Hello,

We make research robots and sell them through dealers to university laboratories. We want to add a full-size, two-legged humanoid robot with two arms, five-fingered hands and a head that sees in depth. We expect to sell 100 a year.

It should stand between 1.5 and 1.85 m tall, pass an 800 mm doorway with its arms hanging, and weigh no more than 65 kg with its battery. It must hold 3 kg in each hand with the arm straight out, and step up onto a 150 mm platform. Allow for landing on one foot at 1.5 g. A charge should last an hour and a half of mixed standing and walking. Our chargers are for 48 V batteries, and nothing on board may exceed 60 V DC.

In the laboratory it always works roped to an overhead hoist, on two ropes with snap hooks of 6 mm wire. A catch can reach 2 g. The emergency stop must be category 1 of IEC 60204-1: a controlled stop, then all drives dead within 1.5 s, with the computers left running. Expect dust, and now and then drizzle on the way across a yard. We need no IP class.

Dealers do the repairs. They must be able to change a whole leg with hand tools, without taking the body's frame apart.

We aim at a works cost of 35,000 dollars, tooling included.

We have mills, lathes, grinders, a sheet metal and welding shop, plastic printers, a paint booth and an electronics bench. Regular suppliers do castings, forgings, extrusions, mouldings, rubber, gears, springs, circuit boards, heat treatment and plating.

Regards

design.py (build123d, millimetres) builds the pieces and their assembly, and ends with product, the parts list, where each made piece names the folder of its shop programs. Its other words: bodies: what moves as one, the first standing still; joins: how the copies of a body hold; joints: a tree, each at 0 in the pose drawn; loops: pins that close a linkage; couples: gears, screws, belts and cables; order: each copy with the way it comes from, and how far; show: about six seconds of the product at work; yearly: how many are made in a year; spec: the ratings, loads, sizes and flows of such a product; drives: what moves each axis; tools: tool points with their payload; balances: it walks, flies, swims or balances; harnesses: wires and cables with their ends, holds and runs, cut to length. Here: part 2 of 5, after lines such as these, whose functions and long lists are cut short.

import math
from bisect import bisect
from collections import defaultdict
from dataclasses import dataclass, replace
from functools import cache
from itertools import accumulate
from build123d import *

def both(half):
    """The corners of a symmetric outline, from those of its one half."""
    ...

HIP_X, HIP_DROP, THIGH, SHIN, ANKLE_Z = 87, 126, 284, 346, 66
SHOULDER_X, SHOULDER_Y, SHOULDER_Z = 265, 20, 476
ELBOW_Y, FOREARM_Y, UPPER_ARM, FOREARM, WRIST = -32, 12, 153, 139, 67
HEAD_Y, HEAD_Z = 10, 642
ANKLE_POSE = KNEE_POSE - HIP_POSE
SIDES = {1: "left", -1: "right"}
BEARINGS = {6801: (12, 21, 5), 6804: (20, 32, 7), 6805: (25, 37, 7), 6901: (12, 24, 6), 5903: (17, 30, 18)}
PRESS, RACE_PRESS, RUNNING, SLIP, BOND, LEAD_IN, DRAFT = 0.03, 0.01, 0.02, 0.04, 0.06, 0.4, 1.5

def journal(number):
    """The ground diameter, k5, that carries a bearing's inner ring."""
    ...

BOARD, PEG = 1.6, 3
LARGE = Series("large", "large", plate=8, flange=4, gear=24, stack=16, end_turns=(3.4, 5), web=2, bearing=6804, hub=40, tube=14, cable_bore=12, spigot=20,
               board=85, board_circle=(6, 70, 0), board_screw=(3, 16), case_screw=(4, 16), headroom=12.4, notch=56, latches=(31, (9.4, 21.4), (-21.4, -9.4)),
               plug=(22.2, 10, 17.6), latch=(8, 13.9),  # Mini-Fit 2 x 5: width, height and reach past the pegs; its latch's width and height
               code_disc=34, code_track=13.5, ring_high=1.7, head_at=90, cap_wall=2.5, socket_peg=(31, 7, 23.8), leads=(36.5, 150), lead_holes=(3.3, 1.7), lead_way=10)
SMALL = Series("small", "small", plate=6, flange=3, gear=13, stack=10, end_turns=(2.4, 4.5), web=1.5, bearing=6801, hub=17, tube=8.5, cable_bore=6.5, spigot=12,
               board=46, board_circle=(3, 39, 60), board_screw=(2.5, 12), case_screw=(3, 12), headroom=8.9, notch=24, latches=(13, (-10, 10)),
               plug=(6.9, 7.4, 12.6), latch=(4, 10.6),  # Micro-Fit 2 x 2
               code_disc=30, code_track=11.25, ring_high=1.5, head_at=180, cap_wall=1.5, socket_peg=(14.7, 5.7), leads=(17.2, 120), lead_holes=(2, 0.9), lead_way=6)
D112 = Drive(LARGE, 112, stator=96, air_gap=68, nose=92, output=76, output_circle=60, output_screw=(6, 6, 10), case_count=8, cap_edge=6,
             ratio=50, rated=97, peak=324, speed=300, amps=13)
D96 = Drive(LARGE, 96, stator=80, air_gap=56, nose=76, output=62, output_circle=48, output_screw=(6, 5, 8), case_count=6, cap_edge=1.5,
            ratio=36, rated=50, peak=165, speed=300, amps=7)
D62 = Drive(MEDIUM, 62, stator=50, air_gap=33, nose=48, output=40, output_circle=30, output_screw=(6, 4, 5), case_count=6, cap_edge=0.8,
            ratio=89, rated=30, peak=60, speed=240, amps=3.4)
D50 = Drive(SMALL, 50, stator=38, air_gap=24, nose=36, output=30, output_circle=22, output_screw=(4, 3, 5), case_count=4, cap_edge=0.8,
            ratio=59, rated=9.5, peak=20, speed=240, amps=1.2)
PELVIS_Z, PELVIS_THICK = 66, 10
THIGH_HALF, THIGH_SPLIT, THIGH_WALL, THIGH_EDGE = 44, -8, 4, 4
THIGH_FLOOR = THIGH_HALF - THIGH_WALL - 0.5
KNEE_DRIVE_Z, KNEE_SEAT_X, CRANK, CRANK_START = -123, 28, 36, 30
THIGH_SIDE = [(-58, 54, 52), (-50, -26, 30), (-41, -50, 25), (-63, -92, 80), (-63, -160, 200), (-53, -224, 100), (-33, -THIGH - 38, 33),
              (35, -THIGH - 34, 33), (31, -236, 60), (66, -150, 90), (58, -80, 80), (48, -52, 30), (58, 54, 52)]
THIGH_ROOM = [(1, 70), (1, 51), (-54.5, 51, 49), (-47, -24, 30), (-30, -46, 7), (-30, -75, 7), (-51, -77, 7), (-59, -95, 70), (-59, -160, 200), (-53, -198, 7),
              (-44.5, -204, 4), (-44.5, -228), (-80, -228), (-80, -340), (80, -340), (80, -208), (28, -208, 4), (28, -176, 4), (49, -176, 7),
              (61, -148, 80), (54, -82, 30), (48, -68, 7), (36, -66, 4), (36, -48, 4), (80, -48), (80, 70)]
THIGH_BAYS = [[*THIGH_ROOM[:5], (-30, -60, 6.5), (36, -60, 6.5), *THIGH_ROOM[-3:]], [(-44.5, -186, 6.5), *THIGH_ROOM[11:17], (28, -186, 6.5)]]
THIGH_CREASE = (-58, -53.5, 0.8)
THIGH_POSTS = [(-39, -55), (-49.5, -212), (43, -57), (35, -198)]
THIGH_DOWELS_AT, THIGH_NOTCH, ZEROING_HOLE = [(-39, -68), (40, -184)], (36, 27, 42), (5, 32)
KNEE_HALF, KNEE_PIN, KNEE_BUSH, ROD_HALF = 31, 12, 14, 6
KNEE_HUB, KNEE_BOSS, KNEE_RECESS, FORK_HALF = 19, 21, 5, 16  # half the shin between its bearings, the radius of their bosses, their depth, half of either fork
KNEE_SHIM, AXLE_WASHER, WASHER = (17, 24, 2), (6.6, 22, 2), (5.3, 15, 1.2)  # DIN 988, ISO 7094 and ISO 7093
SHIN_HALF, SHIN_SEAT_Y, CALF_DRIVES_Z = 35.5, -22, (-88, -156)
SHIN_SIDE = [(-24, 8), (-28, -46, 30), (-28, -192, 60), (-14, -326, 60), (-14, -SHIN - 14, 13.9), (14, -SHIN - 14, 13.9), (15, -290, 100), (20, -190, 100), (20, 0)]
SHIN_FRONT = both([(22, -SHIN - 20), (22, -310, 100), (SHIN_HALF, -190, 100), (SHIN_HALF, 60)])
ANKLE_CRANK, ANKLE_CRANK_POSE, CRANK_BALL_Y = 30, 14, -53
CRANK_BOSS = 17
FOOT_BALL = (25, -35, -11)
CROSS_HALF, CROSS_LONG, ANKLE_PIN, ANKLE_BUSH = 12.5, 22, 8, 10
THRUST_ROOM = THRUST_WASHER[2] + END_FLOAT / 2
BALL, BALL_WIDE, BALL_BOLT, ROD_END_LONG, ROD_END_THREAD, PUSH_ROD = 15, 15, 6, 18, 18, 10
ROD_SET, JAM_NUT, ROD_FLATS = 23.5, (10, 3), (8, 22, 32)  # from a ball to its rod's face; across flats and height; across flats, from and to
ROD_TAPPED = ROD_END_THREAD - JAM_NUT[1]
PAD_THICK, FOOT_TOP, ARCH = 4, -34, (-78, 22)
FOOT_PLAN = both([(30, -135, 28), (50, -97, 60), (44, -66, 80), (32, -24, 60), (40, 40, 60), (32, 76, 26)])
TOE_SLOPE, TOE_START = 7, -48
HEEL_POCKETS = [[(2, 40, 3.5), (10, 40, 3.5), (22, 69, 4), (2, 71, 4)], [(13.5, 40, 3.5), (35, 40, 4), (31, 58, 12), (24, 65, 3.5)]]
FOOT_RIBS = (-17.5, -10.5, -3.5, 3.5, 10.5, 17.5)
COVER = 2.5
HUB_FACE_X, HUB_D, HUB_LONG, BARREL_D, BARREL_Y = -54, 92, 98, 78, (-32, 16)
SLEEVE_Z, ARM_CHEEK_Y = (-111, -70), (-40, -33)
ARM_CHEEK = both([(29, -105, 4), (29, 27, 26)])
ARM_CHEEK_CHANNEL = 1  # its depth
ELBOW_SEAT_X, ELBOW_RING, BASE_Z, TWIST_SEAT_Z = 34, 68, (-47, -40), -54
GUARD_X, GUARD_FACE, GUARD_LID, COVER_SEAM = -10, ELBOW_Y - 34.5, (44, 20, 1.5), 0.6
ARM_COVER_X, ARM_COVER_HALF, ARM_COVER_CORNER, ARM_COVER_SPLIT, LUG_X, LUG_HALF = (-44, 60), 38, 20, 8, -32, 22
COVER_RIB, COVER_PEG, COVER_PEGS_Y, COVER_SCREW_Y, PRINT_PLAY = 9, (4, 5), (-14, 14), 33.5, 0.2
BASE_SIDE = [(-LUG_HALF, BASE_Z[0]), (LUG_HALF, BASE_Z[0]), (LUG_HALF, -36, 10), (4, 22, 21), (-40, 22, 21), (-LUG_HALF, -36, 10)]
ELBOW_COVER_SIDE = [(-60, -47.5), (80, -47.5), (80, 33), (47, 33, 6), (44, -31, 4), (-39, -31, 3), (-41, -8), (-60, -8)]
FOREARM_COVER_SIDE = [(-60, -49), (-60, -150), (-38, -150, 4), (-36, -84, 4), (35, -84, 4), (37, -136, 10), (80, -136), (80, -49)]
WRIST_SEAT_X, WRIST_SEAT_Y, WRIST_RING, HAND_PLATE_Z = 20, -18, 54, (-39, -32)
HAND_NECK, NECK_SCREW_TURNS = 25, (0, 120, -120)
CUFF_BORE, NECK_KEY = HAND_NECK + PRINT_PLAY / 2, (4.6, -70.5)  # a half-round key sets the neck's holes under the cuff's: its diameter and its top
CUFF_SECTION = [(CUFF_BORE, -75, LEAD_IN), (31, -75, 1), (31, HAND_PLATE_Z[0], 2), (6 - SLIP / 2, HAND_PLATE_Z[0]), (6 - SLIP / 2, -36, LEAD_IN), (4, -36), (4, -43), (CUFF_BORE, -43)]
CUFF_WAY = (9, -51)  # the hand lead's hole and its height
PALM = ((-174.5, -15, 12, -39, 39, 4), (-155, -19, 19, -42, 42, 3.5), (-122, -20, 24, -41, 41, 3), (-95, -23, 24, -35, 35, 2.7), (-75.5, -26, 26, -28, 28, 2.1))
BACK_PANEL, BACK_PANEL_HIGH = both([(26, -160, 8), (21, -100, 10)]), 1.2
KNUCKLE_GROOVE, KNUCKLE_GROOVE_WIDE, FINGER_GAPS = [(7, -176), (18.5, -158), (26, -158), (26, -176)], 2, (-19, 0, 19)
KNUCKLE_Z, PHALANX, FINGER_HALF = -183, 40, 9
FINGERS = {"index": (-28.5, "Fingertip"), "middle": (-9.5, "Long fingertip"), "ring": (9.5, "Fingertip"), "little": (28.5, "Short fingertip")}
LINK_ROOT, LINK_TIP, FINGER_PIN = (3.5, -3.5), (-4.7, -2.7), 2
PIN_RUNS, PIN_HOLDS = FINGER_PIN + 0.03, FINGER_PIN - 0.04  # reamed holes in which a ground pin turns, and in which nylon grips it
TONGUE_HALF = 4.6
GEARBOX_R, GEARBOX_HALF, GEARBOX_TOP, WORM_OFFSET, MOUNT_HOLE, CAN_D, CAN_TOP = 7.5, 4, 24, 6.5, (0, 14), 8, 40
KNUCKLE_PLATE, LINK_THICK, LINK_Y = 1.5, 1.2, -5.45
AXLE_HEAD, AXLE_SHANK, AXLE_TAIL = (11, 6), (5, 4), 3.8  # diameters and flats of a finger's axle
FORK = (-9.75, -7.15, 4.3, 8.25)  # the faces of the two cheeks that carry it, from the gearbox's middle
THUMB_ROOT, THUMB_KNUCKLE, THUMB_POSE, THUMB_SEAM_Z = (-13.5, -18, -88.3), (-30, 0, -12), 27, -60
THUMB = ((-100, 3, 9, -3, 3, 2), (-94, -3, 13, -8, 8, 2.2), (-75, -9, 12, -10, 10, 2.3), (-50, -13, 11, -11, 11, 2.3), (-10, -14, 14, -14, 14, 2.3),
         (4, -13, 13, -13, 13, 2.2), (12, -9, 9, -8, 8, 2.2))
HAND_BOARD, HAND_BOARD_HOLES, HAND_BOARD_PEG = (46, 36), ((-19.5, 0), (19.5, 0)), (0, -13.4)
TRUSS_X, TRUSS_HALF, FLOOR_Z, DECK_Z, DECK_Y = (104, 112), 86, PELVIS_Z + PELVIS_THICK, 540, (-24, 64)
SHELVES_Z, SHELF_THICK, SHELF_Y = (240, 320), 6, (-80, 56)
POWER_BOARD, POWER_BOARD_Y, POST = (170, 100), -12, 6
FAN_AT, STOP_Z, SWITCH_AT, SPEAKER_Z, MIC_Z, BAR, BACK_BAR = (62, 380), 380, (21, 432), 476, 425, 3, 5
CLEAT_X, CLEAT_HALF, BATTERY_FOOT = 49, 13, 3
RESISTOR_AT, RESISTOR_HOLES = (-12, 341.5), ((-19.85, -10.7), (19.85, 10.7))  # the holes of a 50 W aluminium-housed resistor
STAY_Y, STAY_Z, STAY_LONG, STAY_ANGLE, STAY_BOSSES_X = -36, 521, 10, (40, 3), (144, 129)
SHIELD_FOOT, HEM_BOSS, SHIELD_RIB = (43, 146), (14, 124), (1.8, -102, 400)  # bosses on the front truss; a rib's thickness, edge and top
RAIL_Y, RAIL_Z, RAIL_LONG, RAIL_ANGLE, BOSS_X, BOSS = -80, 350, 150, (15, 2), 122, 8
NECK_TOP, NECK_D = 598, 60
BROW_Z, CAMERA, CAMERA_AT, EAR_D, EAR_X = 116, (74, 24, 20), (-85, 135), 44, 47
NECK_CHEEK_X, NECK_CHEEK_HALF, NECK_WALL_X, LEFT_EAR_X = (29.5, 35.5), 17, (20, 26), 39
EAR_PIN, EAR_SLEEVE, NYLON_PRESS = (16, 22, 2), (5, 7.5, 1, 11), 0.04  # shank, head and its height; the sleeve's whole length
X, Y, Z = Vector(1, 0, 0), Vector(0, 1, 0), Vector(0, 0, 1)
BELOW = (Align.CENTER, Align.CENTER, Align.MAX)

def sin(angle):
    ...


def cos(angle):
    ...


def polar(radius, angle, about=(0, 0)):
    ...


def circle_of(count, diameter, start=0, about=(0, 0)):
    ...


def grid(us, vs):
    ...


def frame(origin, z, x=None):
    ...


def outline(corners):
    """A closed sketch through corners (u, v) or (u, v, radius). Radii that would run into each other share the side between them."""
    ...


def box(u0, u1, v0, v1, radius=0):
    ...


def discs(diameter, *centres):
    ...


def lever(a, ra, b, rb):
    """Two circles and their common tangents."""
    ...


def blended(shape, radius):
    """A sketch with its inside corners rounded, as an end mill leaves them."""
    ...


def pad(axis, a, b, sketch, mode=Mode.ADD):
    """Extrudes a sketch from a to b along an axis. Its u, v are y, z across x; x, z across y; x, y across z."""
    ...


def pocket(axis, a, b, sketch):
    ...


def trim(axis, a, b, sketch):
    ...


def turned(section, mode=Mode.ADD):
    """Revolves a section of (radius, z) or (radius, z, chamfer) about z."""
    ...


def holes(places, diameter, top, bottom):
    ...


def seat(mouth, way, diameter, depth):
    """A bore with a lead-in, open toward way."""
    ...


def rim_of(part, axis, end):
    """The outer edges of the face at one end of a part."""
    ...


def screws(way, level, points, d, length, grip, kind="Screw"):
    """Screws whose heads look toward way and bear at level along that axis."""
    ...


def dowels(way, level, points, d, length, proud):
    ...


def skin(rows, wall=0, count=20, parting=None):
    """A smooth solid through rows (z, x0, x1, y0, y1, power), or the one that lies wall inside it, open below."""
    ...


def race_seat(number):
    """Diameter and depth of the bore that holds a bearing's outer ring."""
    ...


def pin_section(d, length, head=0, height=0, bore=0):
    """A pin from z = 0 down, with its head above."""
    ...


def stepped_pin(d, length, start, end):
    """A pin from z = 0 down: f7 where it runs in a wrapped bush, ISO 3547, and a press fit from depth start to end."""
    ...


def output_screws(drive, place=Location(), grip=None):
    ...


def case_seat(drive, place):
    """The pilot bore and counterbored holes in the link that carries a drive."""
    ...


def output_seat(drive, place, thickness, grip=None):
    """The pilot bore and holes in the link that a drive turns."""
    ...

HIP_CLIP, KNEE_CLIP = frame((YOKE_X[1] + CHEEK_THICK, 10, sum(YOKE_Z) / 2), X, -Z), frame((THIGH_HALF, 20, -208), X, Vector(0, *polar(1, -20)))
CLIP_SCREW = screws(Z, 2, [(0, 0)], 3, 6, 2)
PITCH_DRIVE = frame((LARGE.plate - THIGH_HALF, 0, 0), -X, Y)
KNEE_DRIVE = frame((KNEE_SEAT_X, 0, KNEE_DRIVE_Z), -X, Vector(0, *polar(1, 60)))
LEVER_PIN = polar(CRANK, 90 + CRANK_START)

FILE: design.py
CRANK_DRIVE = frame((KNEE_SEAT_X, 0, 0), -X, Vector(0, *LEVER_PIN))
CRANK_X = (ROD_HALF + 0.5, KNEE_SEAT_X - LARGE.face)
THIGH_SCREWS = screws(-X, THIGH_SPLIT - 8, THIGH_POSTS, 4, 16, 8)
THIGH_DOWELS = dowels(-X, THIGH_SPLIT, THIGH_DOWELS_AT, 8, 24, 12)
KEEPER_AT = polar(CRANK - 11.5, 90 + CRANK_START)
KEEPER_SCREW = screws(-X, -FORK_HALF - WASHER[2], [KEEPER_AT], 5, 8, WASHER[2])
CRANK_PIN_SECTION = stepped_pin(KNEE_PIN, FORK_HALF + CRANK_X[1] - 0.5, 0, FORK_HALF - CRANK_X[0] - 0.5)
LEVER_PIN_SECTION = stepped_pin(KNEE_PIN, 2 * FORK_HALF, 0, FORK_HALF - CRANK_X[0] - 0.5)
AXLE_HALF, AXLE_THREAD = THIGH_HALF - KNEE_RECESS - 0.3, (6, 10)
KNEE_AXLE_SECTION = pin_section(BEARINGS[5903][0] - RACE_PRESS, 2 * AXLE_HALF)
AXLE_SCREWS = [screws(X * k, k * (THIGH_HALF - KNEE_RECESS + AXLE_WASHER[2]), [(0, 0)], 6, 12, AXLE_WASHER[2], "Button screw") for k in SIDES]


def thigh_half(part, side, rooms):
    """The shell of the outer (1) or inner (-1) half. A rib carries the boss of its knee bearing up toward the drive."""
    face, knee = side * THIGH_HALF, (0, -THIGH)
    rib = lever(knee, KNEE_BOSS, (0, -184), 8)
    pad("x", THIGH_SPLIT, face, outline(THIGH_SIDE))
    fillet(rim_of(part, Axis.X, -1 if side > 0 else 0), THIGH_EDGE)
    for floor, room in rooms:
        pocket("x", THIGH_SPLIT, side * floor, outline(room))
    pocket("x", THIGH_SPLIT, side * THIGH_NOTCH[0], box(-70, -20, *THIGH_NOTCH[1:]))
    pad("x", side * (KNEE_HUB + 1), face - side * THIGH_WALL, blended(rib + box(-20, 20, -186, -170), 6.5) if side > 0 else rib)
    pad("x", side * (KNEE_HUB + 0.5), side * (KNEE_HUB + 1), discs(2 * KNEE_BOSS - 4, knee))
    holes([frame((face, *knee), X * side)], 37, 0, -KNEE_RECESS)
    seat((face - side * KNEE_RECESS, *knee), X * side, *race_seat(5903))
    pocket("x", 0, face, discs(27, knee))
    THIGH_DOWELS.ream(slip=side < 0)


@cache
def make_outer_thigh_left():
    with BuildPart() as part:
        thigh_half(part, 1, [*((THIGH_FLOOR, bay) for bay in THIGH_BAYS), (KNEE_SEAT_X - LARGE.plate, THIGH_ROOM)])
        pocket("x", 0, THIGH_HALF, discs(ZEROING_HOLE[0], (0, ZEROING_HOLE[1] - THIGH)))
        pocket("x", KNEE_SEAT_X, THIGH_HALF, discs(D112.outside + 1, (0, KNEE_DRIVE_Z)))
        case_seat(D112, KNEE_DRIVE)
        pad("x", 36, THIGH_HALF - THIGH_WALL, discs(48))
        seat((THIGH_HALF, 0, 0), X, *race_seat(6805))
        pocket("x", 0, THIGH_HALF, discs(34))
        pocket("x", THIGH_HALF - THIGH_CREASE[2], THIGH_HALF, box(-80, 80, *THIGH_CREASE[:2]))
        THIGH_SCREWS.tap()
        CLIP_SCREW.at(KNEE_CLIP).tap(through=THIGH_WALL + 0.5)
    return part.part


@cache
def make_inner_thigh_left():
    centre = (0, KNEE_DRIVE_Z)
    with BuildPart() as part:
        thigh_half(part, -1, [(THIGH_FLOOR, THIGH_ROOM)])
        pocket("x", THIGH_SPLIT, -THIGH_FLOOR, box(30, 80, -176, -70))
        pad("x", -THIGH_FLOOR, LARGE.plate - THIGH_HALF, outline(THIGH_SIDE) & (box(-80, 80, -57.5, 80) - box(-30, 36, -70, -54, 3.4)))
        case_seat(D96, PITCH_DRIVE)
        for angle in range(0, 360, 60):
            window = [(*polar(8, angle, centre), 3.5), (*polar(40, angle - 23, centre), 3.5), (*polar(40, angle + 23, centre), 3.5)]
            pocket("x", -THIGH_HALF, THIGH_SPLIT, outline(window))
        pocket("x", -THIGH_HALF, THIGH_SPLIT, discs(7, *circle_of(12, 92, 15, centre)))
        for y, z in THIGH_POSTS:
            pocket("x", -THIGH_HALF, THIGH_SPLIT - 8, lever((y, z), 4.2, (2 * y, z), 4.2))
        THIGH_SCREWS.clear()
    return part.part


@cache
def make_knee_crank_left():
    """A fork that carries its pin on both sides of the rod. It is drawn as it stands at a straight knee."""
    with BuildPart() as part:
        pad("x", *CRANK_X, lever((0, 0), 38, LEVER_PIN, 13))
        pad("x", -FORK_HALF, CRANK_X[0], lever((0, 0), 22, LEVER_PIN, 13))
        pocket("x", -CRANK_X[0], CRANK_X[0], box(-60, LEVER_PIN[0] + 12, -60, 60))
        holes([CRANK_DRIVE], LARGE.spigot, LARGE.face + 3, LARGE.face)
        output_screws(D112, CRANK_DRIVE).clear(sunk=30)
        seat((-FORK_HALF, *LEVER_PIN), -X, KNEE_PIN, FORK_HALF + CRANK_X[1])
        KEEPER_SCREW.tap(through=FORK_HALF - CRANK_X[0])
    return part.part


def make_knee_rod():
    long = THIGH + KNEE_DRIVE_Z
    with BuildPart() as part:
        pad("x", -ROD_HALF, ROD_HALF, outline(both([(11, -long - 11, 10.5), (11, 6 - long, 10), (6, 18 - long, 20), (6, -18, 20), (11, -6, 10), (11, 11, 10.5)])))
        for z in (0, -long):
            seat((ROD_HALF, 0, z), X, KNEE_BUSH, 2 * ROD_HALF)
    return part.part


# ======== Shin, ankle and foot

CALF_DRIVE = frame((0, SHIN_SEAT_Y, 0), -Y, X)
CRANK_FACE_Y = CRANK_BALL_Y + BALL_WIDE / 2
CRANK_BALL_SCREW = screws(-Y, CRANK_BALL_Y - BALL_WIDE / 2, [(0, ANKLE_CRANK)], BALL_BOLT, 25, BALL_WIDE)
FOOT_BALL_SCREWS = [screws(X * k, k * (FOOT_BALL[0] + BALL_WIDE / 2), [FOOT_BALL[1:]], BALL_BOLT, 25, BALL_WIDE) for k in (-1, 1)]
FOOT_SCREWS = screws(-Z, FOOT_TOP - 6, grid((-12, 12), (-34, 28)), 4, 12, 6)
PITCH_PIN, ROLL_STUB = 44, (26, 16)
PITCH_PIN_SECTION = stepped_pin(ANKLE_PIN, PITCH_PIN, PITCH_PIN / 2 - CROSS_HALF, PITCH_PIN / 2 + CROSS_HALF)
ROLL_STUB_SECTION = stepped_pin(ANKLE_PIN, ROLL_STUB[0], 0, ROLL_STUB[1])


@cache
def make_shin_left():
    room = KNEE_BOSS + 1  # for the thigh's bosses and ribs, from a straight knee to a bent one
    corner = (-room, -room * sin(30) / cos(30))
    with BuildPart() as part:
        pad("x", -SHIN_HALF, SHIN_HALF, blended(outline(SHIN_SIDE) + lever((0, 0), 26, LEVER_PIN, 11), 9))
        trim("y", -60, 60, outline(SHIN_FRONT))
        for side in (1, -1):
            pocket("x", side * KNEE_HALF, side * SHIN_HALF, discs(80) + box(-60, 60, 0, 60))
            pocket("x", side * KNEE_HUB, side * SHIN_HALF, outline([(-room, 60), (*corner, room), polar(90, -30, corner), (60, 60)]))
            pocket("x", side * FORK_HALF, side * SHIN_HALF, box(-60, 60, 0, 60) - discs(52.5))
            seat((side * 22, 0, -SHIN), X * side, ANKLE_BUSH, 10)
        pocket("y", -60, 60, box(-ROD_HALF - 0.5, ROD_HALF + 0.5, -18, 70, 6.2))
        pocket("y", SHIN_SEAT_Y, 60, lever((0, CALF_DRIVES_Z[0]), 32, (0, CALF_DRIVES_Z[1]), 32))
        pocket("y", 12, 60, box(0, 60, CALF_DRIVES_Z[1] - 16, CALF_DRIVES_Z[0] + 16))
        pocket("y", -14, 60, outline(both([(19, -284, 8.5), (29, -196, 8.5)])))
        pocket("y", -60, 60, box(-CROSS_HALF - THRUST_ROOM, CROSS_HALF + THRUST_ROOM, -SHIN - 40, 52 - SHIN, 8.5))
        for z in CALF_DRIVES_Z:
            case_seat(D62, Pos(0, 0, z) * CALF_DRIVE)
        seat((KNEE_HUB, 0, 0), X, BEARINGS[5903][0], 2 * KNEE_HUB)
        seat((FORK_HALF, *LEVER_PIN), X, KNEE_PIN, 2 * FORK_HALF)
    return part.part


def make_ankle_crank():
    face = SHIN_SEAT_Y - SMALL.face
    with BuildPart() as part:
        pad("y", face - 7, face, lever((0, 0), 20.5, (0, ANKLE_CRANK), CRANK_BOSS / 2))
        pad("y", CRANK_FACE_Y, face - 7, discs(CRANK_BOSS, (0, ANKLE_CRANK)))
        output_seat(D62, CALF_DRIVE, 7)
        CRANK_BALL_SCREW.tap(through=face - CRANK_FACE_Y)
    return part.part


def make_rod_end():
    end, r = -ROD_END_LONG - ROD_END_THREAD, BALL_BOLT / 2
    with BuildPart() as part:
        pad("y", -3, 3, discs(20))
        turned([(0, end), (r, end, 0.5), (r, -ROD_END_LONG), (4.5, -ROD_END_LONG), (4.5, -14), (2.8, -9), (0, -9)])
        Sphere(BALL / 2 + 0.05, rotation=(90, 0, 0), mode=Mode.SUBTRACT)
    return part.part


def make_rod_end_ball():
    """Its necks flare to wide feet, which the screw clamps to the link."""
    bore, half = BALL_BOLT / 2 + 0.05, BALL_WIDE / 2
    with BuildPart() as part:
        Sphere(BALL / 2)
        turned([(bore, -half), (6, -half), (4.6, 1.4 - half), (4.6, half - 1.4), (6, half), (bore, half)])
        Cylinder(bore, BALL_WIDE + 1, mode=Mode.SUBTRACT)
    return part.part


def rod_balls(k):
    """The centres of the long (0) or short (1) rod's upper and lower ball, in the shin's frame."""
    side = 2 * k - 1
    upper = Vector(side * ANKLE_CRANK * cos(ANKLE_CRANK_POSE), CRANK_BALL_Y, CALF_DRIVES_Z[k] + ANKLE_CRANK * sin(ANKLE_CRANK_POSE))
    return upper, (Pos(0, 0, -SHIN) * Rot(-ANKLE_POSE, 0, 0) * Pos(side * FOOT_BALL[0], *FOOT_BALL[1:])).position


def rod_length(k):
    upper, lower = rod_balls(k)
    return round((upper - lower).length - 2 * ROD_SET, 1)


def rod_section(k):
    return pin_section(PUSH_ROD, rod_length(k))


def tapped_rod(section, d, depth):
    with BuildPart() as part:
        turned(section)
        screws(Z, 0, [(0, 0)], d, depth, 0).tap()
        screws(-Z, section[0][1], [(0, 0)], d, depth, 0).tap()
    return part.part


def push_rod(k):
    """A turnbuckle: tapped right-hand above and left-hand below, so that a turn moves its balls 2 apart."""
    across, start, end = ROD_FLATS
    with BuildPart() as part:
        add(tapped_rod(rod_section(k), BALL_BOLT, ROD_TAPPED))
        pocket("z", -end, -start, box(-8, 8, -8, 8) - box(-across / 2, across / 2, -8, 8))
    return part.part


def make_jam_nut():
    across, high = JAM_NUT
    with BuildPart() as part:
        turned([(BALL_BOLT / 2, 0), (across / 2 - 0.1, 0), (across / 2 + 1, 0.8), (across / 2 + 1, high - 0.8), (across / 2 - 0.1, high), (BALL_BOLT / 2, high)])
        trim("z", 0, high, outline(circle_of(6, across / cos(30))))
    return part.part


def make_ankle_cross():
    with BuildPart() as part:
        pad("z", -8, 8, outline(both([(8, -CROSS_LONG), (CROSS_HALF, -9), (CROSS_HALF, 9), (8, CROSS_LONG)])))
        seat((CROSS_HALF, 0, 0), X, ANKLE_PIN, 2 * CROSS_HALF)
        for side in (1, -1):
            seat((0, side * CROSS_LONG, 0), Y * side, ANKLE_PIN, CROSS_LONG)
    return part.part


def make_ankle_yoke():
    lug, half = CROSS_LONG + THRUST_ROOM, FOOT_BALL[0] - BALL_WIDE / 2
    with BuildPart() as part:
        pad("y", -42, 34, outline(both([(half, FOOT_TOP), (half, -5, 0.5), (10, -5, 4), (10, 10, 9.5)])))
        trim("x", -20, 20, outline([(-42, FOOT_TOP), (34, FOOT_TOP), (34, 12), (lug, 12), (lug, -27, 7), (-lug, -27, 7), (-lug, 12), (-33, 12), (-33, -5.5), (-42, -5.5, 6.5)]))
        pocket("y", -42, -33, discs(16))
        seat((0, -33, 0), -Y, ANKLE_BUSH, 11)
        seat((0, 34, 0), Y, ANKLE_BUSH, 12)
        for bolt in FOOT_BALL_SCREWS:
            bolt.tap()
        FOOT_SCREWS.tap()
    return part.part


def make_foot():
    sole, fan = PAD_THICK - ANKLE_Z, (0, 22)
    with BuildPart() as part:
        pad("z", sole, FOOT_TOP, outline(FOOT_PLAN))
        pocket("x", -60, 60, outline([(TOE_START, FOOT_TOP), polar(140, 180 + TOE_SLOPE, (TOE_START, FOOT_TOP)), (-190, 0), (TOE_START, 0)]))
        pocket("z", sole, sole + 14, box(-60, 60, *ARCH))
        for angle in FOOT_RIBS:
            far = {3.5: 144, 10.5: 140, 17.5: 120}[abs(angle)]
            pocket("z", sole, FOOT_TOP, lever(polar(78, angle - 90, fan), 3.3, polar(far, angle - 90, fan), far * sin(3.5) - 1.6))
        for side in (1, -1):
            for corners in HEEL_POCKETS:
                pocket("z", sole + 4, FOOT_TOP, outline([(side * x, y, r) for x, y, r in corners]))
            pocket("z", FOOT_TOP - 9, FOOT_TOP, lever((side * 25, -38), 4, (side * 27, 28), 6))
        FOOT_SCREWS.clear(sunk=30)
    return part.part


def sole_pad(y0, y1):
    with BuildPart() as part:
        pad("z", 0, PAD_THICK, outline(FOOT_PLAN) & box(-60, 60, y0, y1))
    return part.part


# ======== Arm

ARM_ROLL_DRIVE = frame((0, BARREL_Y[0] + SMALL.plate, 0), -Y, -X)
ARM_YAW_DRIVE = frame((0, 0, SLEEVE_Z[0] + SMALL.plate), -Z, -X)
ELBOW_OUTPUT = frame((ELBOW_SEAT_X, -FOREARM_Y, 0), X, Y)
ELBOW_DRIVE = Pos(0, ELBOW_Y + FOREARM_Y, -UPPER_ARM) * ELBOW_OUTPUT
TWIST_DRIVE = frame((0, 0, TWIST_SEAT_Z), Z, Y)
WRIST_PITCH_DRIVE = frame((WRIST_SEAT_X, 0, 0), X, Y)
WRIST_PITCH_OUTPUT = Pos(0, 0, -FOREARM) * WRIST_PITCH_DRIVE
WRIST_ROLL_OUTPUT = frame((0, WRIST_SEAT_Y, 0), -Y, -X)
WRIST_ROLL_DRIVE = Pos(0, 0, -WRIST) * WRIST_ROLL_OUTPUT
BARREL_SCREWS = screws(X, HUB_FACE_X + 6, grid((-36, 36), (-21, 21)), 4, 14, 6)
ARM_CHEEK_SCREWS = screws(-Y, ARM_CHEEK_Y[1] - 3, grid((-22.5, 22.5), (-98, -76)), 4, 10, 3)
SHOULDER_CAP_SCREWS = screws(X, 43, grid((-6, 6), [-56]), 3, 8, 3)
WRIST_CAP_SCREWS = screws(X, 33, grid((-7, 7), [sum(HAND_PLATE_Z) / 2]), 3, 8, 3)
CUFF_SCREWS = screws(-Z, -43, circle_of(4, 40, 45), 4, 10, 4)
STANDOFF = 18
STANDOFF_STUD = screws(Z, 0, [(0, 0)], 3, STANDOFF + 6, STANDOFF)
# The shoulder's two clips point at the roll axis, so the cable between them bends but keeps its length.
BARREL_CLIP, SLEEVE_CLIP = frame((-34, BARREL_Y[1] + STANDOFF, 17.5), Y, Vector(3, 0, 4)), frame((6, 35, -48), Y, -X)
BASE_CLIP, WRIST_CLIP = frame((7, 17, BASE_Z[1]), Z, -X), frame((-WRIST_SEAT_X - SMALL.plate, -6, -33.5), -X, -Z)
GUARD_SCREWS = screws(-Y, GUARD_FACE - GUARD_LID[2], grid((GUARD_X + 3, ELBOW_SEAT_X - 3), (-UPPER_ARM - 7, 7 - UPPER_ARM)), 2.5, 4, GUARD_LID[2], "Button screw")
GUARD_PLACE = frame(((GUARD_X + ELBOW_SEAT_X) / 2, GUARD_FACE, -UPPER_ARM), -Y)
NECK_SCREWS = [screws(X, CUFF_BORE + 3.4, [(0, -66)], 2.9, 9.5, 3.4, "Tapping screw").at(Rot(0, 0, turn)) for turn in NECK_SCREW_TURNS]
HUB_PLACE = frame((HUB_FACE_X - HUB_LONG - LARGE.face, 0, 0), X, -Z)
HUB_SECTION = [(10, LARGE.face, LEAD_IN), (39, LARGE.face, 1), (39, 52), (HUB_D / 2, 59), (HUB_D / 2, LARGE.face + HUB_LONG, LEAD_IN),
               (36.5, LARGE.face + HUB_LONG, LEAD_IN), (36.5, LARGE.face + 4), (10, LARGE.face + 4)]


@dataclass(frozen=True)
class Clamshell:
    """An arm cover of an inner and an outer half. At height z a rib in each closes round the link, whose outer face lies at x = face, and is pegged into it."""
    side: list
    z: float
    face: float
    taper: float

    bolts = property(lambda c: screws(-X, ARM_COVER_SPLIT - 4, grid((-COVER_SCREW_Y, COVER_SCREW_Y), [c.z]), 2.9, 13, 4, "Tapping screw"))

    def pegs(self, way):
        return [frame((self.face if way > 0 else LUG_X - 4, y, self.z), X * way) for y in COVER_PEGS_Y]

    def peg_holes(self):
        holes(self.pegs(1) + self.pegs(-1), COVER_PEG[0] + PRINT_PLAY, 0, -COVER_PEG[1] - 0.5)


ELBOW_COVER = Clamshell(ELBOW_COVER_SIDE, BASE_Z[0] + 3.7, ELBOW_SEAT_X + SMALL.face + 7, taper=0)
FOREARM_COVER = Clamshell(FOREARM_COVER_SIDE, TWIST_SEAT_Z - 7, WRIST_SEAT_X + SMALL.face + 7, taper=7)


def make_shoulder_hub():
    with BuildPart() as part:
        turned(HUB_SECTION)
        output_screws(D96).clear()
        BARREL_SCREWS.at(HUB_PLACE.inverse()).tap()
    return part.part


def make_shoulder_barrel():
    with BuildPart() as part:
        pad("x", HUB_FACE_X, HUB_FACE_X + 6, discs(HUB_D))
        pad("x", HUB_FACE_X - 2, HUB_FACE_X, discs(73 - SLIP))
        pad("y", *BARREL_Y, blended(discs(BARREL_D) + box(HUB_FACE_X, 0, -22, 22) + box(HUB_FACE_X, HUB_FACE_X + 6, -32, 32), 8.5))
        pocket("y", BARREL_Y[0] + SMALL.plate, BARREL_Y[1], discs(D62.outside + 6))
        case_seat(D62, ARM_ROLL_DRIVE)
        pocket("x", HUB_FACE_X - 2, HUB_FACE_X + 6, box(BARREL_Y[1], 30, -16, 16, 6.5))  # cable way
        BARREL_SCREWS.clear()
        for z in (0, -2 * BARREL_CLIP.position.Z):
            STANDOFF_STUD.at(Pos(0, 0, z) * BARREL_CLIP).tap()
    return part.part


def make_arm_cheek():
    with BuildPart() as part:
        pad("y", *ARM_CHEEK_Y, outline(ARM_CHEEK))
        pocket("y", ARM_CHEEK_Y[0], ARM_CHEEK_Y[0] + ARM_CHEEK_CHANNEL, box(-13, 13, -98, -30, 6.5))
        output_seat(D62, ARM_ROLL_DRIVE, 7)
        ARM_CHEEK_SCREWS.clear(sunk=4)
    return part.part


@cache
def make_arm_sleeve_left():
    with BuildPart() as part:
        pad("z", *SLEEVE_Z, outline([(-30, ARM_CHEEK_Y[1], 3), (30, ARM_CHEEK_Y[1], 3), (40, -12, 3), (40, 13, 3), (20, 35, 22), (-35, 35, 34), (-35, -16, 10)]))
        pad("z", SLEEVE_Z[1], SLEEVE_CLIP.position.Z + 4, box(1, 10, 28, SLEEVE_CLIP.position.Y))
        pad("z", SLEEVE_Z[1], -50, box(32, 40, -11, 11))
        pocket("z", SLEEVE_Z[0] + SMALL.plate, 0, discs(D62.outside + 1))
        case_seat(D62, ARM_YAW_DRIVE)
        ARM_CHEEK_SCREWS.tap()
        SHOULDER_CAP_SCREWS.tap(through=8)
        CLIP_SCREW.at(SLEEVE_CLIP).tap(through=5)
    return part.part


@cache
def make_elbow_bracket_left():
    top, centre = SLEEVE_Z[0] - 1, (ELBOW_Y, -UPPER_ARM)
    with BuildPart() as part:
        pad("z", top - 7, top, outline([(-24, -24, 23), (ELBOW_SEAT_X + SMALL.plate, -24), (ELBOW_SEAT_X + SMALL.plate, 24), (-24, 24, 23)]))
        pad("x", ELBOW_SEAT_X, ELBOW_SEAT_X + SMALL.plate, blended(discs(ELBOW_RING + 4, centre) + outline([(-24, top), (-48, -125), (0, -165), (24, top - 7), (24, top)]), 7))
        pad("x", GUARD_X, ELBOW_SEAT_X, (discs(ELBOW_RING + 4, centre) - discs(D62.outside + 2, centre)) & box(-80, ELBOW_Y - 24, -UPPER_ARM - 18, -UPPER_ARM + 18))
        pocket("y", -80, ELBOW_Y - 24, box(-3, 27, -UPPER_ARM - 8, -UPPER_ARM + 8, 3.5))
        pocket("x", GUARD_X, ELBOW_SEAT_X + SMALL.plate, box(-80, GUARD_FACE, -200, -100))
        GUARD_SCREWS.tap(through=5)
        case_seat(D62, ELBOW_DRIVE)
        output_seat(D62, ARM_YAW_DRIVE, 7)
    return part.part


def make_standoff():  # carries the clip of the shoulder's cable
    with BuildPart() as part:
        pad("z", -STANDOFF, 0, outline(circle_of(6, 5.5 / cos(30))))
        pad("z", -STANDOFF_STUD.length, -STANDOFF, discs(STANDOFF_STUD.d))
        CLIP_SCREW.tap()
    return part.part


def make_guard_lid():
    wide, high, thick = GUARD_LID
    with BuildPart() as part:
        pad("z", 0, thick, box(-wide / 2, wide / 2, -high / 2, high / 2, 2))
        pad("x", 8 - wide / 2, wide / 2 - 8, discs(36, (0, -14.5)) & box(-20, 20, thick, 10))
        GUARD_SCREWS.at(GUARD_PLACE.inverse()).clear()
    return part.part


@cache
def make_forearm_base_left():
    x = ELBOW_SEAT_X + SMALL.face
    with BuildPart() as part:
        pad("x", x, x + 7, outline(BASE_SIDE))
        pad("z", *BASE_Z, box(LUG_X - 4, x, -LUG_HALF, LUG_HALF))
        output_seat(D62, ELBOW_OUTPUT, 7)
        output_seat(D50, TWIST_DRIVE, 7)
        seat((0, 0, BASE_Z[1]), Z, SMALL.spigot, 7)
        CLIP_SCREW.at(BASE_CLIP).tap(through=7)
        ELBOW_COVER.peg_holes()
    return part.part


def make_forearm():
    x, top = WRIST_SEAT_X + SMALL.face, TWIST_SEAT_Z + SMALL.plate
    with BuildPart() as part:
        pad("x", x, x + 7, outline(both([(17, -FOREARM - 17, 16), (LUG_HALF, top - 20), (LUG_HALF, top)])))
        pad("y", -LUG_HALF, LUG_HALF, box(LUG_X - 4, x + 1, TWIST_SEAT_Z - 12, top) - box(LUG_X + 4, x, TWIST_SEAT_Z - 20, TWIST_SEAT_Z, 2))
        pocket("x", x, x + 7, lever((0, -75), 10, (0, -108), 8))
        case_seat(D50, TWIST_DRIVE)
        output_seat(D50, WRIST_PITCH_OUTPUT, 7)
        FOREARM_COVER.peg_holes()
    return part.part


@cache
def make_wrist_block_left():
    x, y, web = WRIST_SEAT_X + SMALL.plate, WRIST_SEAT_Y - SMALL.plate, (-37, -30)
    with BuildPart() as part:
        pad("x", WRIST_SEAT_X, x, outline(both([(-y, web[1]), (-y, WRIST_RING / 2, 17)])))
        pad("z", *web, box(-x, x, y, -y))
        pad("y", y, WRIST_SEAT_Y, outline(both([(x, -WRIST - WRIST_RING / 2, 22), (x, web[0])])))
        case_seat(D50, WRIST_PITCH_DRIVE)
        case_seat(D50, WRIST_ROLL_DRIVE)
        CLIP_SCREW.at(WRIST_CLIP).tap()
    return part.part


def make_hand_bracket():
    y = WRIST_SEAT_Y - SMALL.face
    with BuildPart() as part:
        pad("y", y - 7, y, outline(both([(17, HAND_PLATE_Z[1]), (17, 17, 16)])))
        pad("z", *HAND_PLATE_Z, outline(both([(17, y - 7), (30, -18, 8), (30, 30, 17)])))
        output_seat(D50, WRIST_ROLL_OUTPUT, 7)
        pocket("z", *HAND_PLATE_Z, discs(12))
        CUFF_SCREWS.tap(through=7)
        for turn in (0, 180):
            WRIST_CAP_SCREWS.at(Rot(0, 0, turn)).tap()
    return part.part


def make_cuff():
    with BuildPart() as part:
        turned(CUFF_SECTION)
        CUFF_SCREWS.clear()
        for bolt in NECK_SCREWS:
            replace(bolt, grip=bolt.grip + 1).clear(sunk=4)
        pocket("z", -80, NECK_KEY[1], lever((CUFF_BORE - 4, 0), NECK_KEY[0] / 2, (CUFF_BORE, 0), NECK_KEY[0] / 2))
        pocket("x", -40, 0, discs(CUFF_WAY[0], (0, CUFF_WAY[1])))
    return part.part


def joint_cap(bolts, out, half, corner, side, lug):
    """The silver cap that wraps a roll joint's front, outside and back."""
    with BuildPart() as part:
        pad("z", -90, 60, box(-100, out, -half, half, corner))
        pocket("z", -90, 60, box(-110, out - COVER, COVER - half, half - COVER, corner - COVER))
        trim("y", -60, 60, outline(side))
        pad("x", lug[0], out - 1, box(*lug[1:], 4))
        bolts.clear(sunk=20)
    return part.part

def arm_cover(cover, way):
    """The outer (1) or inner (-1) half of a clamshell, for either arm. The ribs meet; the walls leave a seam."""
    (x0, x1), half, (peg, long) = ARM_COVER_X, ARM_COVER_HALF, COVER_PEG
    plan = lambda level, inset, less: Plane.XY.offset(level) * box(x0 + inset, x1 - inset - less, inset - half, half - inset, ARM_COVER_CORNER - inset)
    link = box(LUG_X - 4, cover.face, -LUG_HALF - PRINT_PLAY / 2, LUG_HALF + PRINT_PLAY / 2) + discs(D50.outside + 4)
    with BuildPart() as room:
        loft([plan(-152, COVER, cover.taper), plan(48, COVER, -cover.taper)])
        pocket("z", cover.z - COVER_RIB / 2, cover.z + COVER_RIB / 2, discs(200) - link)
    with BuildPart() as part:
        loft([plan(-152, 0, cover.taper), plan(48, 0, -cover.taper)])
        add(room.part, mode=Mode.SUBTRACT)
        trim("y", -60, 60, outline(cover.side))
        trim("x", ARM_COVER_SPLIT, way * 100, box(-60, 60, -160, 60))
        pocket("x", ARM_COVER_SPLIT, ARM_COVER_SPLIT + way * COVER_SEAM / 2, box(-60, 60, -160, 60) - box(COVER_SEAM - half, half - COVER_SEAM, -160, 60))
        with Locations(*cover.pegs(way)):
            Cylinder(peg / 2, long, align=BELOW)
        if way > 0:
            cover.bolts.tap()
        else:
            cover.bolts.clear(sunk=60)
    return part.part


# ======== Hand

PALM_SCREWS = screws(-X, -3, grid(FINGER_GAPS, [KNUCKLE_Z + 22]), 2.9, 9.5, 3, "Tapping screw")
HAND_BOARD_PLACE = frame((10, 0, -116), -X, Y)
HAND_BOARD_SCREWS = screws(Z, BOARD, HAND_BOARD_HOLES, 2.2, 6.5, BOARD, "Tapping screw").at(HAND_BOARD_PLACE)
MOTOR_PLACE = Pos(0, KNUCKLE_PLATE / 2, 0)
FINGER_AXLE_SECTION = [(0, FORK[0]), ((AXLE_TAIL - SLIP) / 2, FORK[0], 0.3), ((AXLE_TAIL - SLIP) / 2, -GEARBOX_HALF), ((AXLE_SHANK[0] + RACE_PRESS) / 2, -GEARBOX_HALF, 0.3),
                       ((AXLE_SHANK[0] + RACE_PRESS) / 2, FORK[2]), (AXLE_HEAD[0] / 2, FORK[2]), (AXLE_HEAD[0] / 2, FORK[3], 0.3), (0, FORK[3])]


def flatted(size, play=0):
    d, flats = size
    return discs(d + play) & box(-(flats + play) / 2, (flats + play) / 2, -d, d)


def gearbox_side(play=0):
    r, worm, top = GEARBOX_R + play, WORM_OFFSET + CAN_D / 2 + play, GEARBOX_TOP + play
    return outline([(r, -r, r - 0.1), (r, top), (-worm, top), (-worm, -r, 7)])


def motor_room(half, play=0.1):
    """The pocket that a gear motor slides into, can first."""
    with BuildPart() as part:
        pad("z", -20, GEARBOX_TOP + play, box(-WORM_OFFSET - CAN_D / 2 - play, GEARBOX_R + play, -half - play, half + play))
        pad("z", GEARBOX_TOP, CAN_TOP + 8, box(-WORM_OFFSET - CAN_D / 2 - play, CAN_D / 2 + play - WORM_OFFSET, -half - play, half + play, CAN_D / 2 - 0.5))
    return part.part


def make_finger_motor():
    """The worm lies beside the wheel, whose hollow hub is the output. The hole above it is the gearbox's own mounting hole."""
    with BuildPart() as part:
        pad("y", -GEARBOX_HALF, GEARBOX_HALF, gearbox_side() - discs(AXLE_SHANK[0] + 2.1) - discs(FINGER_PIN, MOUNT_HOLE))
        pad("z", GEARBOX_TOP, CAN_TOP, discs(CAN_D - 0.1, (-WORM_OFFSET, 0)))
    return part.part


def make_finger_motor_shaft():
    with BuildPart() as part:
        pad("y", 0.1 - GEARBOX_HALF, FORK[2], discs(AXLE_SHANK[0] + 2) - flatted(AXLE_SHANK))
    return part.part


def make_finger_axle():
    with BuildPart() as part:
        turned(FINGER_AXLE_SECTION)
        for (_, flats), top in ((AXLE_SHANK, FORK[2]), (AXLE_HEAD, FORK[3])):
            pocket("z", FORK[0], top, box(-8, 8, -8, 8) - box(-flats / 2, flats / 2, -8, 8))
    return part.part


def axle_seats(place):
    """In the fork that lies about a gear motor at place. The axle turns with the fork: its head is a push fit, and the seat of its tail is reamed."""
    extrude(place * (Plane.XZ * flatted(AXLE_HEAD, SLIP)), amount=-12, mode=Mode.SUBTRACT)
    holes([place * frame((0, 0, 0), Y)], AXLE_TAIL, 0, -12)


def make_knuckle_plate():  # lies beside the gearbox on its axle and its pin, and carries the crossed link's fixed pivot
    with BuildPart() as part:
        pad("z", 0, KNUCKLE_PLATE, gearbox_side() - discs(AXLE_TAIL) - discs(FINGER_PIN, LINK_ROOT, MOUNT_HOLE))
    return part.part


def make_phalanx():
    w, gap = FINGER_HALF, [y + MOTOR_PLACE.position.Y for y in FORK[1:3]]
    with BuildPart() as part:
        add(skin(((-PHALANX - 10, -8, 8, -w, w, 4), (-PHALANX / 2, -8.5, 9, -w, w, 3.5), (10, -9, 9, -w, w, 4)), count=5))
        trim("y", -12, 12, lever((0, 0), 8, (0, -PHALANX), 6) + box(-12, 12, 9 - PHALANX, -12))
        pocket("x", -12, 12, box(*gap, -12, 12) + box(*gap, -PHALANX - 12, 9 - PHALANX))
        pocket("z", -PHALANX, 0, box(-5.2, 5.2, gap[0], 2 * LINK_Y - gap[0]))
        axle_seats(MOTOR_PLACE)
        pocket("y", -12, 12, discs(PIN_HOLDS, (0, -PHALANX)))
        pocket("y", -12, 0, Pos(0, -PHALANX) * lever((LINK_TIP[0] - 0.2, LINK_TIP[1] + 0.4), 1.6, (-10, -5), 1.6))  # way for the tip's pin
    return part.part


def fingertip(long):
    rows = ((-long, -15, -10, -3, 3, 2), (4 - long, -16, -5, -6, 6, 2.3), (-0.6 * long, -11, 3, -7.5, 7.5, 2.6), (-8.5, -8, 8, -8.5, 8.5, 3))
    with BuildPart() as seam:
        pad("z", -long / 2, 1.5 * COVER_SEAM - long / 2, discs(50))
        add(skin(rows, COVER_SEAM, 10), mode=Mode.SUBTRACT)
    with BuildPart() as part:
        add(skin(rows, count=10))
        add(seam.part, mode=Mode.SUBTRACT)
        pad("y", -TONGUE_HALF, TONGUE_HALF, outline(both([(6.5, -10), (7.8, 7.6, 7)])))
        pocket("y", -12, 12, discs(PIN_RUNS))
        pocket("y", -12, 12, discs(PIN_HOLDS, LINK_TIP))
    return part.part


def make_crossed_link():
    tip = (LINK_TIP[0], LINK_TIP[1] - PHALANX)
    with BuildPart() as part:
        pad("z", 0, LINK_THICK, lever(LINK_ROOT, 1.4, tip, 1.4) + discs(4.6, LINK_ROOT, tip))
        pocket("z", 0, LINK_THICK, discs(PIN_RUNS, LINK_ROOT, tip))
    return part.part


def make_thumb_base():
    """Two forks: one about the motor in the palm, one about the motor in the thumb."""
    x, _, z = THUMB_KNUCKLE
    with BuildPart() as part:
        pad("z", FORK[2], 10, lever((0, 0), 8, (x, 0), 12))
        fillet(rim_of(part, Axis.Z, -1), 2)
        pad("z", FORK[0], FORK[2], outline([(-14.5, -6, 2), (6, -6, 5.9), (6, 6, 5.9), (-14.5, 6, 2)]))
        pocket("z", -FORK[2], FORK[2], box(-9, 9, -9, 9))
        for cheek in ((FORK[0], -FORK[2]), (FORK[2], -FORK[0])):
            pad("y", *cheek, outline([(x - 6, 6), (x - 8.5, z - 8, 7.5), (x + 8.5, z - 8, 7.5), (x + 6, 6)]))
        axle_seats(Rot(90, 0, 0))
        axle_seats(Pos(*THUMB_KNUCKLE))
    return part.part


def make_thumb():
    with BuildPart() as seam:
        pad("z", THUMB_SEAM_Z, THUMB_SEAM_Z + 1.5 * COVER_SEAM, discs(50))
        add(skin(THUMB, COVER_SEAM, 16), mode=Mode.SUBTRACT)
    with BuildPart() as part:
        add(skin(THUMB, count=16))
        add(seam.part, mode=Mode.SUBTRACT)
        add(Rot(180, 0, 0) * motor_room(GEARBOX_HALF), mode=Mode.SUBTRACT)
        pocket("y", -1.3, 1.3, outline([(-6, -CAN_TOP - 7), (9, -CAN_TOP - 7, 4), (11, -10), (20, -4), (20, 20), (-6, 20)]))  # way for the motor's leads
        for side in SIDES:
            pocket("y", side * (GEARBOX_HALF - 0.2), side * 20, outline([(-24, 20), (-24, 10), (-8, -9, 8), (9, -9, 8), (20, 20)]))
        pocket("y", -20, 20, discs(FINGER_PIN + BOND, (0, -MOUNT_HOLE[1])))
    return part.part


@cache
def palm():
    half = GEARBOX_HALF + KNUCKLE_PLATE / 2 + 0.03
    with BuildPart() as room:
        add(skin(PALM, 3, 10))
        trim("z", KNUCKLE_Z + 32, -97, discs(200))
    with BuildPart() as part:
        add(skin(PALM, count=10))
        turned([(0, -77), (HAND_NECK, -77), (HAND_NECK, -57, 1), (0, -57)])
        add(room.part, mode=Mode.SUBTRACT)
        pocket("z", -100, -50, discs(16, (4, 0)))
        for y, _ in FINGERS.values():
            pocket("y", y - half, y + half, Pos(0, KNUCKLE_Z) * (gearbox_side(0.03) + box(-WORM_OFFSET - CAN_D / 2 - 0.03, 0, 0, CAN_TOP)))
        pocket("y", -38, 38, discs(FINGER_PIN + BOND, (0, KNUCKLE_Z + MOUNT_HOLE[1])))  # the gearboxes' pins lie between palm and back
    return part.part


def make_hand_back():
    with BuildPart() as panel:
        add(skin(PALM, -BACK_PANEL_HIGH, 10))
        add(skin(PALM, 1, 10), mode=Mode.SUBTRACT)
        trim("x", 0, 40, outline(BACK_PANEL))
    with BuildPart() as part:
        add(palm())
        trim("x", 0, 40, box(-60, 60, -200, 0))
        add(panel.part)
        for y in FINGER_GAPS:
            pocket("y", y - KNUCKLE_GROOVE_WIDE / 2, y + KNUCKLE_GROOVE_WIDE / 2, outline(KNUCKLE_GROOVE))
        pad("x", 10, 19.5, discs(6, *((place.position.Y, place.position.Z) for place in HAND_BOARD_SCREWS.places)))
        pad("z", -76, NECK_KEY[1] - 0.5, discs(NECK_KEY[0] - PRINT_PLAY, (CUFF_BORE, 0)))
        for bolts in (HAND_BOARD_SCREWS, PALM_SCREWS, NECK_SCREWS[0]):
            bolts.tap()
    return part.part


@cache
def make_palm_left():
    x, y, z = THUMB_ROOT
    floor, notch = z + FORK[0] - 0.5, [(x + WORM_OFFSET + CAN_D / 2 + 0.1, y + 9), (x - 6, y + 9), (-50, y + 18), (-50, -60), (x + WORM_OFFSET + CAN_D / 2 + 0.1, -60)]
    with BuildPart() as block:
        pad("z", floor - 2, -96, box(-40, 0, -60, y + 10.5))
        add(skin(PALM, 1.5, 10), mode=Mode.INTERSECT)
    with BuildPart() as part:
        add([palm(), block.part])
        trim("x", -40, 0, box(-60, 60, -200, 0))
        add(frame(THUMB_ROOT, Y, -X) * motor_room(GEARBOX_HALF), mode=Mode.SUBTRACT)
        pocket("z", floor, -73, outline(notch))
        pocket("x", x + 3.5, 1, box(y + CAN_TOP, y + CAN_TOP + 7, -100, z + 2))
        pocket("z", -110, -70, discs(FINGER_PIN + BOND, (x, y + MOUNT_HOLE[1])))
        pocket("z", z + FINGER_HALF + 1, -50, discs(4, (x, y + MOUNT_HOLE[1])))  # way for a punch
        pocket("x", -40, 0, discs(8.5, (y + 17, -108)))  # way for the thumb's lead
        PALM_SCREWS.clear(sunk=20)
        for bolt in NECK_SCREWS[1:]:
            bolt.tap()
    return part.part


# ======== Body frame

SHOULDER_DRIVE = frame((TRUSS_X[0], SHOULDER_Y, SHOULDER_Z), X, -Z)
NECK_DRIVE = frame((0, 0, DECK_Z), Z, Y)
HEAD_DRIVE = frame((-20, 0, 0), -X, Y)
TRUSS_MID = sum(TRUSS_X) / 2
TRUSS_SCREWS = screws(-Z, FLOOR_Z - 5, grid([TRUSS_MID], (-48, 0, 48, 71)), 4, 14, 5)
FRONT_SCREWS = screws(-Y, -TRUSS_HALF - 2, grid([TRUSS_MID], (116, 140, 164, 188)), 3, 8, 2)
SILL_SCREWS = screws(-Y, -TRUSS_HALF - 2, grid((-75, -45, -15, 15, 45, 75), [PELVIS_Z + 5]), 3, 8, 2)
CORNER, CORNER_FRONT_SCREWS = Pos(0, 0, 128), screws(-Y, -TRUSS_HALF - 2, grid([TRUSS_X[0] - 7], (-18, 0, 18)), 3, 8, 2)
CORNER_SIDE_SCREWS = screws(X, TRUSS_X[0] + 4, grid([7 - TRUSS_HALF], (-26, 26)), 3, 10, 4)
RESISTOR_PLACE, RESISTOR_SCREWS = frame((TRUSS_X[0], *RESISTOR_AT), -X, Y), screws(Z, 2, RESISTOR_HOLES, 3, 8, 2)
SHELF_SCREWS = screws(X, TRUSS_X[0] + 4, grid((-56, 36), [SHELF_THICK / 2]), 3, 10, 4)
SHELF_CLIP = frame((-12, SHELF_Y[0], SHELF_THICK / 2), -Y, -X)
DECK_SCREWS = screws(Z, DECK_Z + 6, grid([TRUSS_MID], (DECK_Y[0] + 10, DECK_Y[1] - 10)), 5, 16, 6)
CHEST_BAR_SCREWS = screws(-Y, -TRUSS_HALF - BAR, grid([TRUSS_MID], (MIC_Z - 6, MIC_Z + 6)), 3, 8, BAR)
BACK_BAR_SCREWS = screws(Y, TRUSS_HALF + BACK_BAR, grid([TRUSS_MID], (STOP_Z - 20, STOP_Z + 20)), 3, 10, BACK_BAR)
RAIL_SCREWS = screws(X, TRUSS_X[1] + RAIL_ANGLE[1], grid([RAIL_Y + 9], (-57, 57)), 3, 8, RAIL_ANGLE[1])
PANEL_SCREWS = screws(X, TRUSS_X[1] + 3, [(-72, 154), (-36, 222), (70, 180)], 3, 10, 3)
BACK_SCREWS = screws(Y, TRUSS_HALF + COVER, grid([TRUSS_MID], (250, 470)), 3, 10, COVER)
SHIELD_SCREWS, FLANK_SCREWS = (screws(Y, RAIL_Y + RAIL_ANGLE[1], grid([BOSS_X], (k * 47, k * 67)), 2.9, 13, RAIL_ANGLE[1], "Tapping screw") for k in (1, -1))
SHIELD_FOOT_SCREW, HEM_SCREW = (screws(Y, -TRUSS_HALF, [at], 2.9, 13, 5, "Tapping screw") for at in (SHIELD_FOOT, HEM_BOSS))
STAY_SCREWS = screws(X, TRUSS_X[1] + STAY_ANGLE[1], grid((STAY_Y + 10, STAY_Y + 22), [0]), 3, 8, STAY_ANGLE[1])
STAY_BOSS_SCREW, SHIELD_TOP_SCREW = (screws(Y, STAY_Y + STAY_ANGLE[1], [(x, 0)], 2.9, 13, STAY_ANGLE[1], "Tapping screw") for x in STAY_BOSSES_X)
RAIL, STAY = Pos(0, 0, RAIL_Z), Pos(0, 0, STAY_Z)
FLANK_HOLE, FLANK_HOLE_D = RAIL_SCREWS.at(RAIL).places[0], 8
COLLAR_SCREWS = screws(-Z, DECK_Z, grid((-44, 44), [SHOULDER_Y]), 2.9, 13, SMALL.plate, "Tapping screw")
BATTERY_SCREWS = screws(Z, FLOOR_Z + BATTERY_FOOT, grid((-65, 65), [62]), 4, 12, BATTERY_FOOT)
CLEAT, CLEAT_SCREWS = Pos(CLEAT_X, 0, FLOOR_Z), screws(Z, 7, grid((-7, 7), [-70]), 3, 12, 7)
IMU_SCREWS = screws(Z, FLOOR_Z + 3, grid((-22, 22), [-68]), 3, 10, 3)
COMPUTER_SCREWS = screws(-Z, -SHELF_THICK, grid((-20, 20), (-44, 44))[::3], 3, 10, SHELF_THICK)
POWER_HOLES, POWER_PEGS = grid((-80, 0, 80), (-45, 45)), grid((53.6, 70.4, -70.4, -53.6), [43.5])
FUSE_PEGS = [(x - 6.3, 17) for x in (62, -62)]  # the ATO fuse holders' pegs
POWER_SCREWS = screws(Z, POST + BOARD, POWER_HOLES, 3, 12, POST + BOARD).at(Pos(0, POWER_BOARD_Y, SHELF_THICK))
FAN_SCREWS = screws(-Y, TRUSS_HALF - 15, [(FAN_AT[0] + k * 25, FAN_AT[1] + k * 25) for k in (-1, 1)], 4, 20, 15)
SPEAKER_SCREWS = screws(-Y, -TRUSS_HALF - BAR - 3, [(k * 21, SPEAKER_Z + k * 21) for k in (-1, 1)], 3, 6, 3)
MIC_SCREWS = screws(-Y, -TRUSS_HALF - BAR - 3, grid((-44, 44), [MIC_Z]), 3, 6, 3)
POST_SCREWS = screws(Z, NECK_TOP + 3, grid((-12, 12), (-23, 23)), 3, 10, 3)
NECK_CLIP = frame((-2, 29.5, NECK_TOP + 7), Z, X)
CAMERA_SCREWS = screws(-Z, CAMERA_AT[1] - CAMERA[2] / 2 - 4, grid((-22.5, 22.5), [CAMERA_AT[0] + 16]), 3, 8, 4)
HEAD_SCREWS = output_screws(D50, HEAD_DRIVE, grip=EAR_SLEEVE[3])
NECK_CHEEK_SCREWS = screws(X, NECK_CHEEK_X[1] - 4, grid((HEAD_Y - 10, HEAD_Y + 10), [NECK_TOP + 13]), 4, 12, NECK_CHEEK_X[1] - 4 - NECK_WALL_X[1])
EAR_PIN_SECTION = [(0, NECK_CHEEK_X[0] + 0.5), (journal(6801) / 2, NECK_CHEEK_X[0] + 0.5, LEAD_IN), (journal(6801) / 2, LEFT_EAR_X), (EAR_PIN[0] / 2, LEFT_EAR_X, LEAD_IN),
                   (EAR_PIN[0] / 2, EAR_X + 6), (EAR_PIN[1] / 2, EAR_X + 6), (EAR_PIN[1] / 2, EAR_X + 6 + EAR_PIN[2], 0.8), (0, EAR_X + 6 + EAR_PIN[2])]
EAR_PIN_THREAD = (4, 8)  # for a puller
